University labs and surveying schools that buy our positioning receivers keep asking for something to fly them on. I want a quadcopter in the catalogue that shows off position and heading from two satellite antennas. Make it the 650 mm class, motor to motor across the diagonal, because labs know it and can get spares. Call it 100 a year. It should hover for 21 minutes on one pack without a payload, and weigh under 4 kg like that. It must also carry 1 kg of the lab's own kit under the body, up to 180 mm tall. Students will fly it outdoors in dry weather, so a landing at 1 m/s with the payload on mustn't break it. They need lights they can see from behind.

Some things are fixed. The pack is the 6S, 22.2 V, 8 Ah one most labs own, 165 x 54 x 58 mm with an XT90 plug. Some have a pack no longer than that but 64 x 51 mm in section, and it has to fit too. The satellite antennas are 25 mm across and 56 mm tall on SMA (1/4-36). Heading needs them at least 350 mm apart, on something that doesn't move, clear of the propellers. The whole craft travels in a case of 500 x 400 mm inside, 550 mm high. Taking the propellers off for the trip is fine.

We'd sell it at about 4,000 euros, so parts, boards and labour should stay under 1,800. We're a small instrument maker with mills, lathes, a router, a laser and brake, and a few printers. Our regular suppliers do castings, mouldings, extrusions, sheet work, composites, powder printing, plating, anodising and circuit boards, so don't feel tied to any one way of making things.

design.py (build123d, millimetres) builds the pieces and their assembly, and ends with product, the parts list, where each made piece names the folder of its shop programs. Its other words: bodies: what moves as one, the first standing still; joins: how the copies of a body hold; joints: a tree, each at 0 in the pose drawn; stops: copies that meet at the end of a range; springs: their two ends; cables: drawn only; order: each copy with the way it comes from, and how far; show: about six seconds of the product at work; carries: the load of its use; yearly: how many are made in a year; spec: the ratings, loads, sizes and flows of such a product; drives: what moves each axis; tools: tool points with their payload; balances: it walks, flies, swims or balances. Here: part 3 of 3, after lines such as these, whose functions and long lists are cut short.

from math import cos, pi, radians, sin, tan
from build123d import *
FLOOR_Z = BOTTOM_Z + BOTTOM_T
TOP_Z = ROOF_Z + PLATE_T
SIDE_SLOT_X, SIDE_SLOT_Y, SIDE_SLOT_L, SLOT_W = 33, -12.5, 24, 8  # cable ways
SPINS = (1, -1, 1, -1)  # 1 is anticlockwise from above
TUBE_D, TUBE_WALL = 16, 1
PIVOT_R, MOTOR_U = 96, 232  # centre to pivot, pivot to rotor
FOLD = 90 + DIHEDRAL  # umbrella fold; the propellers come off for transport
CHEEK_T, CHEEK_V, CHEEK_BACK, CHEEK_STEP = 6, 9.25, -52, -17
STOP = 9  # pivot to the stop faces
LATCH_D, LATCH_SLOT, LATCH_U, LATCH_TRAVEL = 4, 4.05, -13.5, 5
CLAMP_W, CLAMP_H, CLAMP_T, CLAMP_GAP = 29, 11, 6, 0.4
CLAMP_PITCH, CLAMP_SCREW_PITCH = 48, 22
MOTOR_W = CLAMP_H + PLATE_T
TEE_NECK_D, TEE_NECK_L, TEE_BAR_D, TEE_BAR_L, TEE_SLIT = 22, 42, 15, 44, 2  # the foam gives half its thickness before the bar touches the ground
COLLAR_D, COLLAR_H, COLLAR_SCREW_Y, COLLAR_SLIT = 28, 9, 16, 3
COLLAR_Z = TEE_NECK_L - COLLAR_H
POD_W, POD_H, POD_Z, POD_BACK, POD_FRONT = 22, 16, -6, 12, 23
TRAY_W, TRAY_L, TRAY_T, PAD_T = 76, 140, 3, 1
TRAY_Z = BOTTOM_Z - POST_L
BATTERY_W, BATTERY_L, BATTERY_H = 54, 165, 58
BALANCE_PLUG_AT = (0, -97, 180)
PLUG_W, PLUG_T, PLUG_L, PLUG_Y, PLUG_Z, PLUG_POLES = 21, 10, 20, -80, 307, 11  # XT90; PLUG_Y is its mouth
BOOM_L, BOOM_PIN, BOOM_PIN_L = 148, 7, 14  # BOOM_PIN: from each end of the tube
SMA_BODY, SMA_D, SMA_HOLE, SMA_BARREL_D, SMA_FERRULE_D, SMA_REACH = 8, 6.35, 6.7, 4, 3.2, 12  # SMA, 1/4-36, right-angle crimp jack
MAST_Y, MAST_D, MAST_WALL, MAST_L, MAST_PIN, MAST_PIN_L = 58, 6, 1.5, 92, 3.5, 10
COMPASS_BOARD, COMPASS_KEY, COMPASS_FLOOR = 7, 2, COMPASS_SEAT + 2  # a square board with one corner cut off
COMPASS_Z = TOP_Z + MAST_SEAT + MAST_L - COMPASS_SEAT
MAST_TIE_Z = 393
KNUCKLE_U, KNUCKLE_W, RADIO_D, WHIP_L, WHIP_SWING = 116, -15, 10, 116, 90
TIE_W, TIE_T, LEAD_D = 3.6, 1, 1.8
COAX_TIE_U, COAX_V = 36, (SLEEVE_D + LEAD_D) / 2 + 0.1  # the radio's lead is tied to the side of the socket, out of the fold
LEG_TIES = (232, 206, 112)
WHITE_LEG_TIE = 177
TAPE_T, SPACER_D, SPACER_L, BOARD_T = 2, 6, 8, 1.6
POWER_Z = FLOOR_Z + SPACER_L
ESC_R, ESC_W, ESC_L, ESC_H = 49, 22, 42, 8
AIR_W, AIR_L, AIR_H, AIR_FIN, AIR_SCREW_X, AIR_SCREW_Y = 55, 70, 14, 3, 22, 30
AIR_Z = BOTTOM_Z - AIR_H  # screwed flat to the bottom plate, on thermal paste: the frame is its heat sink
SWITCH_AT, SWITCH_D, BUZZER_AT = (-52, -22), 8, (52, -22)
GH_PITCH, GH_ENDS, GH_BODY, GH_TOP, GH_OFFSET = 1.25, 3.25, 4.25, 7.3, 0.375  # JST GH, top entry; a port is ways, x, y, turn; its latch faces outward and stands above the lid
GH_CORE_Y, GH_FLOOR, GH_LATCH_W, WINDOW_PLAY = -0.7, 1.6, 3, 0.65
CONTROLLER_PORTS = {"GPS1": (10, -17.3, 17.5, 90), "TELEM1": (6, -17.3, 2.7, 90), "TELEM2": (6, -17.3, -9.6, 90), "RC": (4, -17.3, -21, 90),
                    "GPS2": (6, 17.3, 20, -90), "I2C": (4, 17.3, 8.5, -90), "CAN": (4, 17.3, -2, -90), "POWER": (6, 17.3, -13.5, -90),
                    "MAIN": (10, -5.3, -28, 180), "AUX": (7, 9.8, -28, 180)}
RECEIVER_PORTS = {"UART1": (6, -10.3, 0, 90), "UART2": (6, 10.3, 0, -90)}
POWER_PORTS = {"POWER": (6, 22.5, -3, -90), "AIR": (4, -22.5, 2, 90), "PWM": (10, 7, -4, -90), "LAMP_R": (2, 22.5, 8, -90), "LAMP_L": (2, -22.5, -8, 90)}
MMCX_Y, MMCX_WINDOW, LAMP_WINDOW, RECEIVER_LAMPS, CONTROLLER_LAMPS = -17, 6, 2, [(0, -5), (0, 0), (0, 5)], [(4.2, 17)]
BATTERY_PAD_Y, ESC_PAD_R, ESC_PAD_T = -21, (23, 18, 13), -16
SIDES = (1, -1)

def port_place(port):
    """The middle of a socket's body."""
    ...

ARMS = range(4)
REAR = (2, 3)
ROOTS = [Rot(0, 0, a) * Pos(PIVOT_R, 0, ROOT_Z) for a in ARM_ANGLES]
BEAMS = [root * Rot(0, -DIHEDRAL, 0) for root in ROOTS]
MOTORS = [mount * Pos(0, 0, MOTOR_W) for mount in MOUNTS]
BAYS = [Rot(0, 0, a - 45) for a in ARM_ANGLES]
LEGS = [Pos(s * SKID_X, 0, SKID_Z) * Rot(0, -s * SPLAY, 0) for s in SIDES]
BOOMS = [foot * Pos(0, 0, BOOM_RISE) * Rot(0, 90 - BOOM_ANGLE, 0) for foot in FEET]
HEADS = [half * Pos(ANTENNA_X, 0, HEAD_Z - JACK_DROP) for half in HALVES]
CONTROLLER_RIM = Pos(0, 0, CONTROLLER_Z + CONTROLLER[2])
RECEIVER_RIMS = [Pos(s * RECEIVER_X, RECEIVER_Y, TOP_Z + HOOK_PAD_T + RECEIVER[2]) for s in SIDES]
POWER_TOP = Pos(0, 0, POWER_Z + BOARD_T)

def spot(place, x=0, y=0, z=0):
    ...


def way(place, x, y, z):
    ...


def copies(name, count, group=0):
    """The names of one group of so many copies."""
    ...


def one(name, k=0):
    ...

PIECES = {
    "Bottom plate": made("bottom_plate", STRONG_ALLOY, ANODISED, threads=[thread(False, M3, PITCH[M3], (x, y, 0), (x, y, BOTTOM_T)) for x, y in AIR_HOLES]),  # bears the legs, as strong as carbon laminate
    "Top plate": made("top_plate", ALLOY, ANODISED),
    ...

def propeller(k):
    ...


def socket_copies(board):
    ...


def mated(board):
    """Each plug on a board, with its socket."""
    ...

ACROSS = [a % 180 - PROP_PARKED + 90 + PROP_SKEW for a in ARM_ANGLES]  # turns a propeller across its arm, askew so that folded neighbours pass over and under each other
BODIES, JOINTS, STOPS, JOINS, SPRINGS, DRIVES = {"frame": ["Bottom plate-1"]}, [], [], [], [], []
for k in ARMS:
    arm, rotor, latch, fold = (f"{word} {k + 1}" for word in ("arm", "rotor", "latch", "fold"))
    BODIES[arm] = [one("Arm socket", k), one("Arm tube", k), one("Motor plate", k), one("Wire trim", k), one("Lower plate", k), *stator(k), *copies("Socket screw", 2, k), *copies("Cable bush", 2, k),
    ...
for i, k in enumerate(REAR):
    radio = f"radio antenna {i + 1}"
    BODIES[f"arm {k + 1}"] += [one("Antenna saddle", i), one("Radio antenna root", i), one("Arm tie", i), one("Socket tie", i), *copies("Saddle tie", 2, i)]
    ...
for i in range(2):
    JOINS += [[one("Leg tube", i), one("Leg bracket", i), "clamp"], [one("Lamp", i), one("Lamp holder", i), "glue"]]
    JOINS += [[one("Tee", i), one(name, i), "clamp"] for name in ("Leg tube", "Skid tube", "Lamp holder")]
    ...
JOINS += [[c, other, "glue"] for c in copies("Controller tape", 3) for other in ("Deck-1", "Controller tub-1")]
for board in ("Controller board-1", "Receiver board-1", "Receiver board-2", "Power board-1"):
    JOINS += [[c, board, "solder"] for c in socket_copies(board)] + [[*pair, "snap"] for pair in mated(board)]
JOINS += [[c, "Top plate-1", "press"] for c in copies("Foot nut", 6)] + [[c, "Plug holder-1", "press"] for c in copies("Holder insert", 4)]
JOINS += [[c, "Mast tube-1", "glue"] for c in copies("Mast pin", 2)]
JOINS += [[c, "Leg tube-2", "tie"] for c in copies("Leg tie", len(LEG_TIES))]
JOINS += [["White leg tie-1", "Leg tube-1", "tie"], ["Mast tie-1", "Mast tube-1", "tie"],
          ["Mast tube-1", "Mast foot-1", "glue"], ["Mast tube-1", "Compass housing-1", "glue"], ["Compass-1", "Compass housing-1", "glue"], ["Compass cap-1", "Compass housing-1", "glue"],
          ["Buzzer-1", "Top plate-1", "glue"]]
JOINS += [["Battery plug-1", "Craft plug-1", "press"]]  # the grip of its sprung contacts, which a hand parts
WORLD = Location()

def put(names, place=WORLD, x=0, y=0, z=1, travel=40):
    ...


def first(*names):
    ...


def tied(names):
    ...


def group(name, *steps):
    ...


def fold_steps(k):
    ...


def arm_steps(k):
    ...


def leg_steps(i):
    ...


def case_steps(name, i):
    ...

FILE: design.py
def boom_steps(i):
    foot_pin, head_pin = copies("Boom pin", 2, i)
    return [group(f"head {i + 1}", first(one("Boom head", i)), put(one("Antenna jack", i), z=-1), put(one("Jack nut", i))),
            group(f"boom {i + 1}", first(one("Boom foot", i)), put(one("Boom tube", i), BOOMS[i]), put(f"@head {i + 1}", BOOMS[i]), put([foot_pin, head_pin], y=1, z=0, travel=25)),
            put(f"@boom {i + 1}"), put(copies("Foot screw", 2, i)), put([one(f"Satellite antenna {part}", i) for part in ("plug", "cover", "helix")])]


ORDER = [
    first("Bottom plate-1"), put(copies("Lower edge trim", 2)), put(copies("Leg bracket", 2), z=-1), put(copies("Bracket screw", 8)), put(copies("Battery post", 4), z=-1), put(copies("Post screw", 4)),
    put(copies("Spacer", 4)), put(copies("Spacer screw", 4), z=-1),
    *[step for k in ARMS for step in fold_steps(k)],
    group("power plug", first("Plug holder-1"), put(copies("Holder insert", 2), z=-1), put(copies("Holder insert", 2, 1), y=-1, z=0), put("Craft plug-1", y=-1, z=0), put(copies("Plug screw", 2), y=-1, z=0)),
    put("@power plug"), put(copies("Holder screw", 2), z=-1),
    group("power board", first("Power board-1"), put(socket_copies("Power board-1"))), put("@power board"), put(copies("Board screw", 4)), put([plug for plug, _ in mated("Power board-1")]),
    put(copies("Speed controller tape", 4)), {"put": copies("Speed controller", 4)[:3], "from": [0, 0, 1], "travel": 40}, {"put": ["Speed controller-4"], "path": [[0, 4, 0], [0, 0, 40]]},
    *[step for k in ARMS for step in arm_steps(k)],
    group("top", first("Top plate-1"), put(copies("Foot nut", 6), z=-1), put([*copies("Upper edge trim", 2), "Grommet-1"]), put(copies("Spacer", 4, 1)), put(copies("Deck screw", 4), z=-1),
          put(["Safety switch-1", "Buzzer-1"]), put("Switch nut-1", z=-1)),
    put("@top"), put(copies("Upper cheek screw", 16)), put("Deck-1"), put(copies("Deck screw", 4, 1)),
    put("Air unit-1", z=-1, travel=100), put(copies("Air unit screw", 4), z=-1), put("Battery tray-1", z=-1), put(copies("Tray screw", 4), z=-1), put(copies("Battery pad", 2), travel=10),
    *leg_steps(0), *leg_steps(1), tied([*copies("Leg tie", len(LEG_TIES)), "White leg tie-1"]),
    put(copies("Controller tape", 3) + copies("Receiver tape", 4)), *case_steps("Controller", 0), *case_steps("Receiver", 0), *case_steps("Receiver", 1),
    *boom_steps(0), *boom_steps(1),
    group("mast", first("Mast foot-1"), put("Mast tube-1"), put("Compass housing-1"), put(copies("Mast pin", 2), y=1, z=0, travel=20), put("Compass-1"), put("Compass cap-1")),
    put("@mast"), put(copies("Foot screw", 2, 2)), tied(["Mast tie-1"]),
    put("Battery-1", y=-1, z=0, travel=180), {"put": copies("Battery strap", 2), "in_place": "threaded"}, put("Balance plug-1", y=-1, z=0),
    *[step for k in ARMS for step in (put(propeller(k), MOTORS[k]), put(one("Propeller cap", k), MOTORS[k]), put(copies("Propeller screw", 2, k), MOTORS[k]))],
    put("Battery plug-1", y=-1, z=0),
]

# ---------------------------------------------------------------- cables

def lead(d, colour, start, end, *stretches):
    """A lead that sets out along start and arrives along end; a stretch is a body, a place and points in that place."""
    marks = [(body, Vector(spot(place, *p))) for body, place, points in stretches for p in points]
    chords = [b[1] - a[1] for a, b in zip(marks, marks[1:])]
    ways = [Vector(start), *(a.normalized() * b.length + b.normalized() * a.length for a, b in zip(chords, chords[1:])), Vector(end)]
    return {"d": d, "finish": f"{colour} rubber", "through": [[body, [round(v, 2) for v in p], [round(v, 3) for v in w.normalized()]] for (body, p), w in zip(marks, ways)]}


def fixed(*points, place=WORLD):
    return "frame", place, points


def port(place, ports, name, along=0):
    return spot(place * port_place(ports[name]), along, GH_CORE_Y, GH_TOP)


def controller_port(name, along=0):
    return port(CONTROLLER_RIM, CONTROLLER_PORTS, name, along)


def power_port(name):
    return port(POWER_TOP, POWER_PORTS, name)


RISE, DROP, FORE, AFT = (0, 0, 1), (0, 0, -1), (0, 1, 0), (0, -1, 0)
BOARD_Z, ESC_Z, AIR_PORT_Z = POWER_Z + BOARD_T, FLOOR_Z + TAPE_T + ESC_H / 2, AIR_Z + AIR_H / 2
TIED, PAST_PINS = -(TUBE_D + LEAD_D) / 2 - 0.1, -2.4
INTO_POD = [(0, TIED - 1, 75), (0, -COLLAR_D / 2 - 1, TEE_NECK_L + 3), (0, -COLLAR_D / 2 - 1, COLLAR_Z), (0, -COLLAR_D / 2 - 1.5, COLLAR_Z + POD_Z)]

# Rails
#   22.2 V (25.2 V full), 74 A peak: battery, 12 AWG leads, 90 A XT90, then 120 A of fuses, the shunts and the planes of the power board. Pulling the XT90 cuts everything.
#   A flight pack has no cut-off of its own: the controller reads its voltage, sounds the buzzer and lands before it is empty.
#   22.2 V, 18.5 A peak, four times: power board, 16 AWG pair, 40 A speed controller, three 18 AWG phase wires through cheek, fold and tube to the 20 A motor.
#   The 320 KV winding sets that peak: full throttle is 6100 rpm and 14 A at 22.2 V, and 7000 rpm and 18.5 A on a full pack.
#   22.2 V, 0.3 A: a 1 A fuse and power board AIR to the air unit.
#   5.3 V, 1 A of 3 A: step-down converter on the power board; a fused lead to each lamp, and the POWER lead to the flight controller.
#   5 V, 0.5 A, twice: current-limiting regulators in the controller. One feeds both receivers (0.6 W each) and the buzzer, the other the compass and the other ports.
#   USB feeds only the board that it is plugged into: diodes block the way back, and the controller's ports stay off. A TVS array guards each USB socket.
#   3.3 V: a regulator on each of the controller and receiver boards; the receivers feed their antennas through the coaxial leads.
# Signals
#   Throttles: controller MAIN, ten-way lead, power board, one wire to each speed controller, with its minus lead as the return. The motors have no brake or encoder.
#   Safety switch and buzzer: controller GPS1. Until the switch is pressed the coprocessor gives no throttle pulses.
#   Receivers: GPS1 (moving base) and GPS2 (rover). Compass: I2C. Air unit: TELEM1 and RC, and a coaxial lead to each radio antenna.
CABLES = []
for x, colour in ((-PLUG_POLES / 2, "red"), (PLUG_POLES / 2, "black")):
    CABLES += [lead(4.4, colour, AFT, FORE, fixed((x, -BATTERY_L / 2, 257), (x, -95, 257.5), (x, -113, 264.5), (x, -120, 282.5), (x, -113, 300), (x, PLUG_Y - PLUG_L + 4, PLUG_Z))),
               lead(4, colour, FORE, DROP, fixed((x, PLUG_Y + PLUG_L, PLUG_Z), (x, -46, 310.5), (x, -33.5, 313), (x, -24.6, 309.4), (x, BATTERY_PAD_Y, BOARD_Z))),
               lead(2.4, "dark grey", AFT, DROP, fixed((x / 2, -BATTERY_L / 2, 247), (x / 2, -93, 242.5), (x / 2, -97, 231), (x / 2, BALANCE_PLUG_AT[1], BALANCE_PLUG_AT[2] + 7)))]
for k, bay in enumerate(BAYS):
    end, (plus, minus, signal) = -ESC_L / 2, ESC_PAD_R
    CABLES += [lead(2.6, "red", way(bay, *AFT), DROP, fixed((52.5, end, ESC_Z), (51, -29, 303), (46, -24, 311), (33, -17, 311.5), (25.5, -16, 307.5), (plus, ESC_PAD_T, BOARD_Z), place=bay)),
               lead(2.6, "black", way(bay, *AFT), DROP, fixed((56.5, end, ESC_Z), (56, -30, 304), (51, -23.5, 312.8), (36, -13, 313.8), (22, -14.5, 310.5), (minus, ESC_PAD_T, BOARD_Z), place=bay)),
               lead(1.4, "white", way(bay, *AFT), DROP, fixed((47.5, end, ESC_Z), (46.8, -25.7, 301), (43, -22, 306), (31, -19.5, 307), (18, -19.5, 307), (signal, ESC_PAD_T, BOARD_Z), place=bay))]
    for i, colour in ((-1, "red"), (0, "yellow"), (1, "black")):
        v, out = -2.3 * i, MOTOR_U + (CLAMP_PITCH + CLAMP_T) / 2
        CABLES.append(lead(2.2, colour, way(bay, *FORE), way(MOTORS[k], -1, 0, 0.4),
                           fixed((ESC_R + 1 + 3 * i, ESC_L / 2, ESC_Z), place=bay),
                           fixed((-36.2 + 3 * i, -CHEEK_V, -5.5), (-29 + 3 * i, v - 1, -5.5), (-20, v, -6.5), (-4, v, -7), place=ROOTS[k]),
                           (f"arm {k + 1}", BEAMS[k], [(STOP + 1, v, -2.5), (25, v, -1.5), (120, v, -1), (out - 12, v, 0), (out, v, 0), (out + 5.9, v, 2.4), (out + 8.3, v, 8.3),
                                                       (out + 5.9, v, 14.2), (out, v, 16.6), (MOTOR_U + 19, v, 16), (MOTOR_U + 13.5, v, MOTOR_W + 3.6)])))
for i, s in enumerate(SIDES):
    k = REAR[1 - i]
    CABLES += [lead(LEAD_D, "black", way(HEADS[i], -1, 0, 0), DROP, fixed((-SMA_REACH, 0, 0), place=HEADS[i]), fixed(*[(PAST_PINS, 0, z) for z in (BOOM_L - 2, BOOM_L - 12, BOOM_L - 30, 25, 10, -5)], place=BOOMS[i]),
                    fixed((s * 34, 2, 330.5), (s * 30, 8, 336), (s * 33.5, 16, 344.5), (s * 41, 20.7, 342), spot(RECEIVER_RIMS[i], 0, MMCX_Y, 3))),
               lead(LEAD_D, "black", way(BEAMS[k], -1, 0, 0), FORE,
                    (f"arm {k + 1}", BEAMS[k], [(KNUCKLE_U - 54, 0, KNUCKLE_W), (54, -s * 5, -12.5), (47, -s * 11, -5), (COAX_TIE_U + 2, -s * COAX_V, 0), (COAX_TIE_U - 2, -s * COAX_V, 0), (25, -s * 16, -1), (17, -s * 22, -5)]),
                    fixed((-16, -s * 27, -23), place=ROOTS[k]), fixed((s * 27, -65, AIR_PORT_Z), (s * 20.5, -52, AIR_PORT_Z), (s * 19, -AIR_L / 2 - 3, AIR_PORT_Z)))]
for name, y, colour in (("TELEM1", -9, "black"), ("RC", -13, "white")):
    x, start, top = controller_port(name)
    CABLES.append(lead(1.6, colour, RISE, (1, 0, 0), fixed((x, start, top), (x - 7, (2 * start + y) / 3, top + 7), (-31, (start + 2 * y) / 3, top - 3), (-SIDE_SLOT_X, y, TOP_Z), (-SIDE_SLOT_X, y, 298),
                                                           (-34.5, y, 286), (-32.5, y, 281), (-AIR_W / 2, y, AIR_PORT_Z - 1))))
CABLES += [
    lead(1.6, "red", RISE, (1, 0, 0), fixed(power_port("AIR"), (-27.5, 0, 314), (-SIDE_SLOT_X, -3, 308), (-33, -6, 294), (-34.5, -6, 286), (-32.5, -5.5, 281), (-AIR_W / 2, -5, AIR_PORT_Z - 1))),
    lead(2, "black", RISE, DROP, fixed(controller_port("POWER"), (25, -12, 359), (33, -10, 349), (34, -9.5, 328), (32.3, -9, 316.5), (26, -5, 312.3), power_port("POWER"))),
    lead(2.4, "black", RISE, DROP, fixed(controller_port("MAIN"), (-5.3, -37, 359.5), (-5, -47, 349), (-4, -50, 331), (-2, -41, 323.5), (3, -14, 324), (6.7, -5.3, 318.5), power_port("PWM"))),
    lead(2, "black", RISE, DROP, fixed(controller_port("GPS1", 3), (-26, 25, 360.5), (-44, 34, 353), port(RECEIVER_RIMS[1], RECEIVER_PORTS, "UART1"))),
    lead(2, "black", RISE, DROP, fixed(controller_port("GPS2"), (23, 27, 359.5), (31, 36.5, 351), port(RECEIVER_RIMS[0], RECEIVER_PORTS, "UART1"))),
    lead(1.6, "black", RISE, (-1, 0, 0), fixed(controller_port("I2C"), (18, 20, 364), (17, 50, 374), (6, 63, 381), (0, MAST_Y + 4, MAST_TIE_Z - 3), (0, MAST_Y + 4, MAST_TIE_Z + 3),
                                               (6, 64, 406), (12, 61, 415), (10.5, 58.3, 422), (3, MAST_Y, COMPASS_Z + COMPASS_FLOOR + 5))),
    lead(1.4, "black", DROP, DROP, fixed((*SWITCH_AT, TOP_Z - 8), (-46, -21, 305), (-36.5, -19.5, 308), (-SIDE_SLOT_X, -18.5, TOP_Z), (-35, -12, 345), (-28, 4, 361), (-19, 12, 358), controller_port("GPS1", -4))),
    lead(1.2, "black", (-1, 0, 0), DROP, fixed((BUZZER_AT[0] - 6, BUZZER_AT[1], TOP_Z + 4), (36, -20, 330), (25, -16, 352), (5, 0, 355), (-13, 14, 357), controller_port("GPS1", -1))),
    lead(1.4, "black", RISE, way(LEGS[0], *DROP), fixed(power_port("LAMP_R"), (27, 5.5, 313.5), (32, -1, 307), (SIDE_SLOT_X, -10, FLOOR_Z - 1), (33, -6, 265), (35, 8, 232), (45, 14, 203), (62, -6, 185), (76, -12, 188)),
         fixed((-1, TIED - 0.5, WHITE_LEG_TIE + 7), (0, TIED, WHITE_LEG_TIE), (0, TIED, 150), (0, TIED - 0.3, 110), *INTO_POD, place=LEGS[0])),
]
for x, loose in ((0.5, ((-70, -12, 193), (-54, -12, 182), (-45, -12, 166), (-54, -12, 159), (-65, -12, 152))), (-0.5, ((-71, -12, 190), (-66, -12, 174), (-67, -12.5, 154)))):
    CABLES.append(lead(1.1, "black", RISE, way(LEGS[1], *DROP),
                       fixed(port(POWER_TOP, POWER_PORTS, "LAMP_L", x), (-27.5, x - 11, 314.3), (-32, x - 16, 307), (-SIDE_SLOT_X, x - 19, FLOOR_Z - 1), (-43, x - 22, 270), (-58, x - 14, 250)),
                       fixed((0, TIED, LEG_TIES[0] + 3), (0, TIED, LEG_TIES[0] - 3),
                             *[(16 * cos(radians(a)), -12 - a / 300, LEG_TIES[0] - 3 + 12 * sin(radians(a))) for a in range(300, 900, 60)],
                             (-6, -13, 216), (0, TIED, LEG_TIES[1] + 3), (0, TIED, LEG_TIES[1] - 3), place=LEGS[1] * Pos(x, 0, 0)),
                       fixed(*loose, (x - 76, -12, 136), (x - 97, -11, 127)),
                       fixed((0, TIED, LEG_TIES[2] + 2), (0, TIED, LEG_TIES[2] - 10), *INTO_POD, place=LEGS[1] * Pos(x, 0, 0))))

THRUST = 24  # newtons from one rotor at full throttle on a full pack; 18 at 6000 rpm


def every(joint, value, count=len(ARMS)):
    return {f"{joint} {k + 1}": value for k in range(count)}


def rotors(turns):
    return {f"rotor {k + 1}": 360 * turns * SPINS[k] for k in ARMS}


SHOW = [{"move": {**{f"rotor {k + 1}": ACROSS[k] for k in ARMS}, **every("latch", LATCH_TRAVEL), **every("radio antenna", WHIP_SWING, len(REAR))}, "seconds": 0.4},
        {"move": every("fold", FOLD), "seconds": 0.8}, {"move": every("fold", 0), "seconds": 0.8}, {"move": {**every("latch", 0), **every("radio antenna", 0, len(REAR))}, "seconds": 0.2},
        {"move": rotors(1), "seconds": 1}, {"move": rotors(9), "seconds": 3.3, "steady": True}]

product = {
    "name": "RTK quadcopter, 650 mm",
    "yearly": 100,
    "pieces": PIECES,
    "bodies": BODIES,
    "joins": JOINS,
    "joints": JOINTS,
    "stops": STOPS,
    "springs": SPRINGS,
    "drives": DRIVES,
    "cables": CABLES,
    "order": ORDER,
    "balances": True,
    "carries": [{"on": ["Battery tray-1"], "newtons": 21}],  # pack and payload
    "tools": [{"on": "Battery tray-1", "at": [0, 0, TRAY_Z - TRAY_T], "payload_kg": 1}],
    "show": SHOW,
    "spec": {"grams": 3300,
             "size": [None, None, 480], "volts": 22.2, "watts": 400, "run_hours": 0.35,
             "loads": [{"on": one("Motor plate", k), "newtons": THRUST, "way": way(MOTORS[k], 0, 0, 1), "at": spot(MOTORS[k])} for k in ARMS]},
}
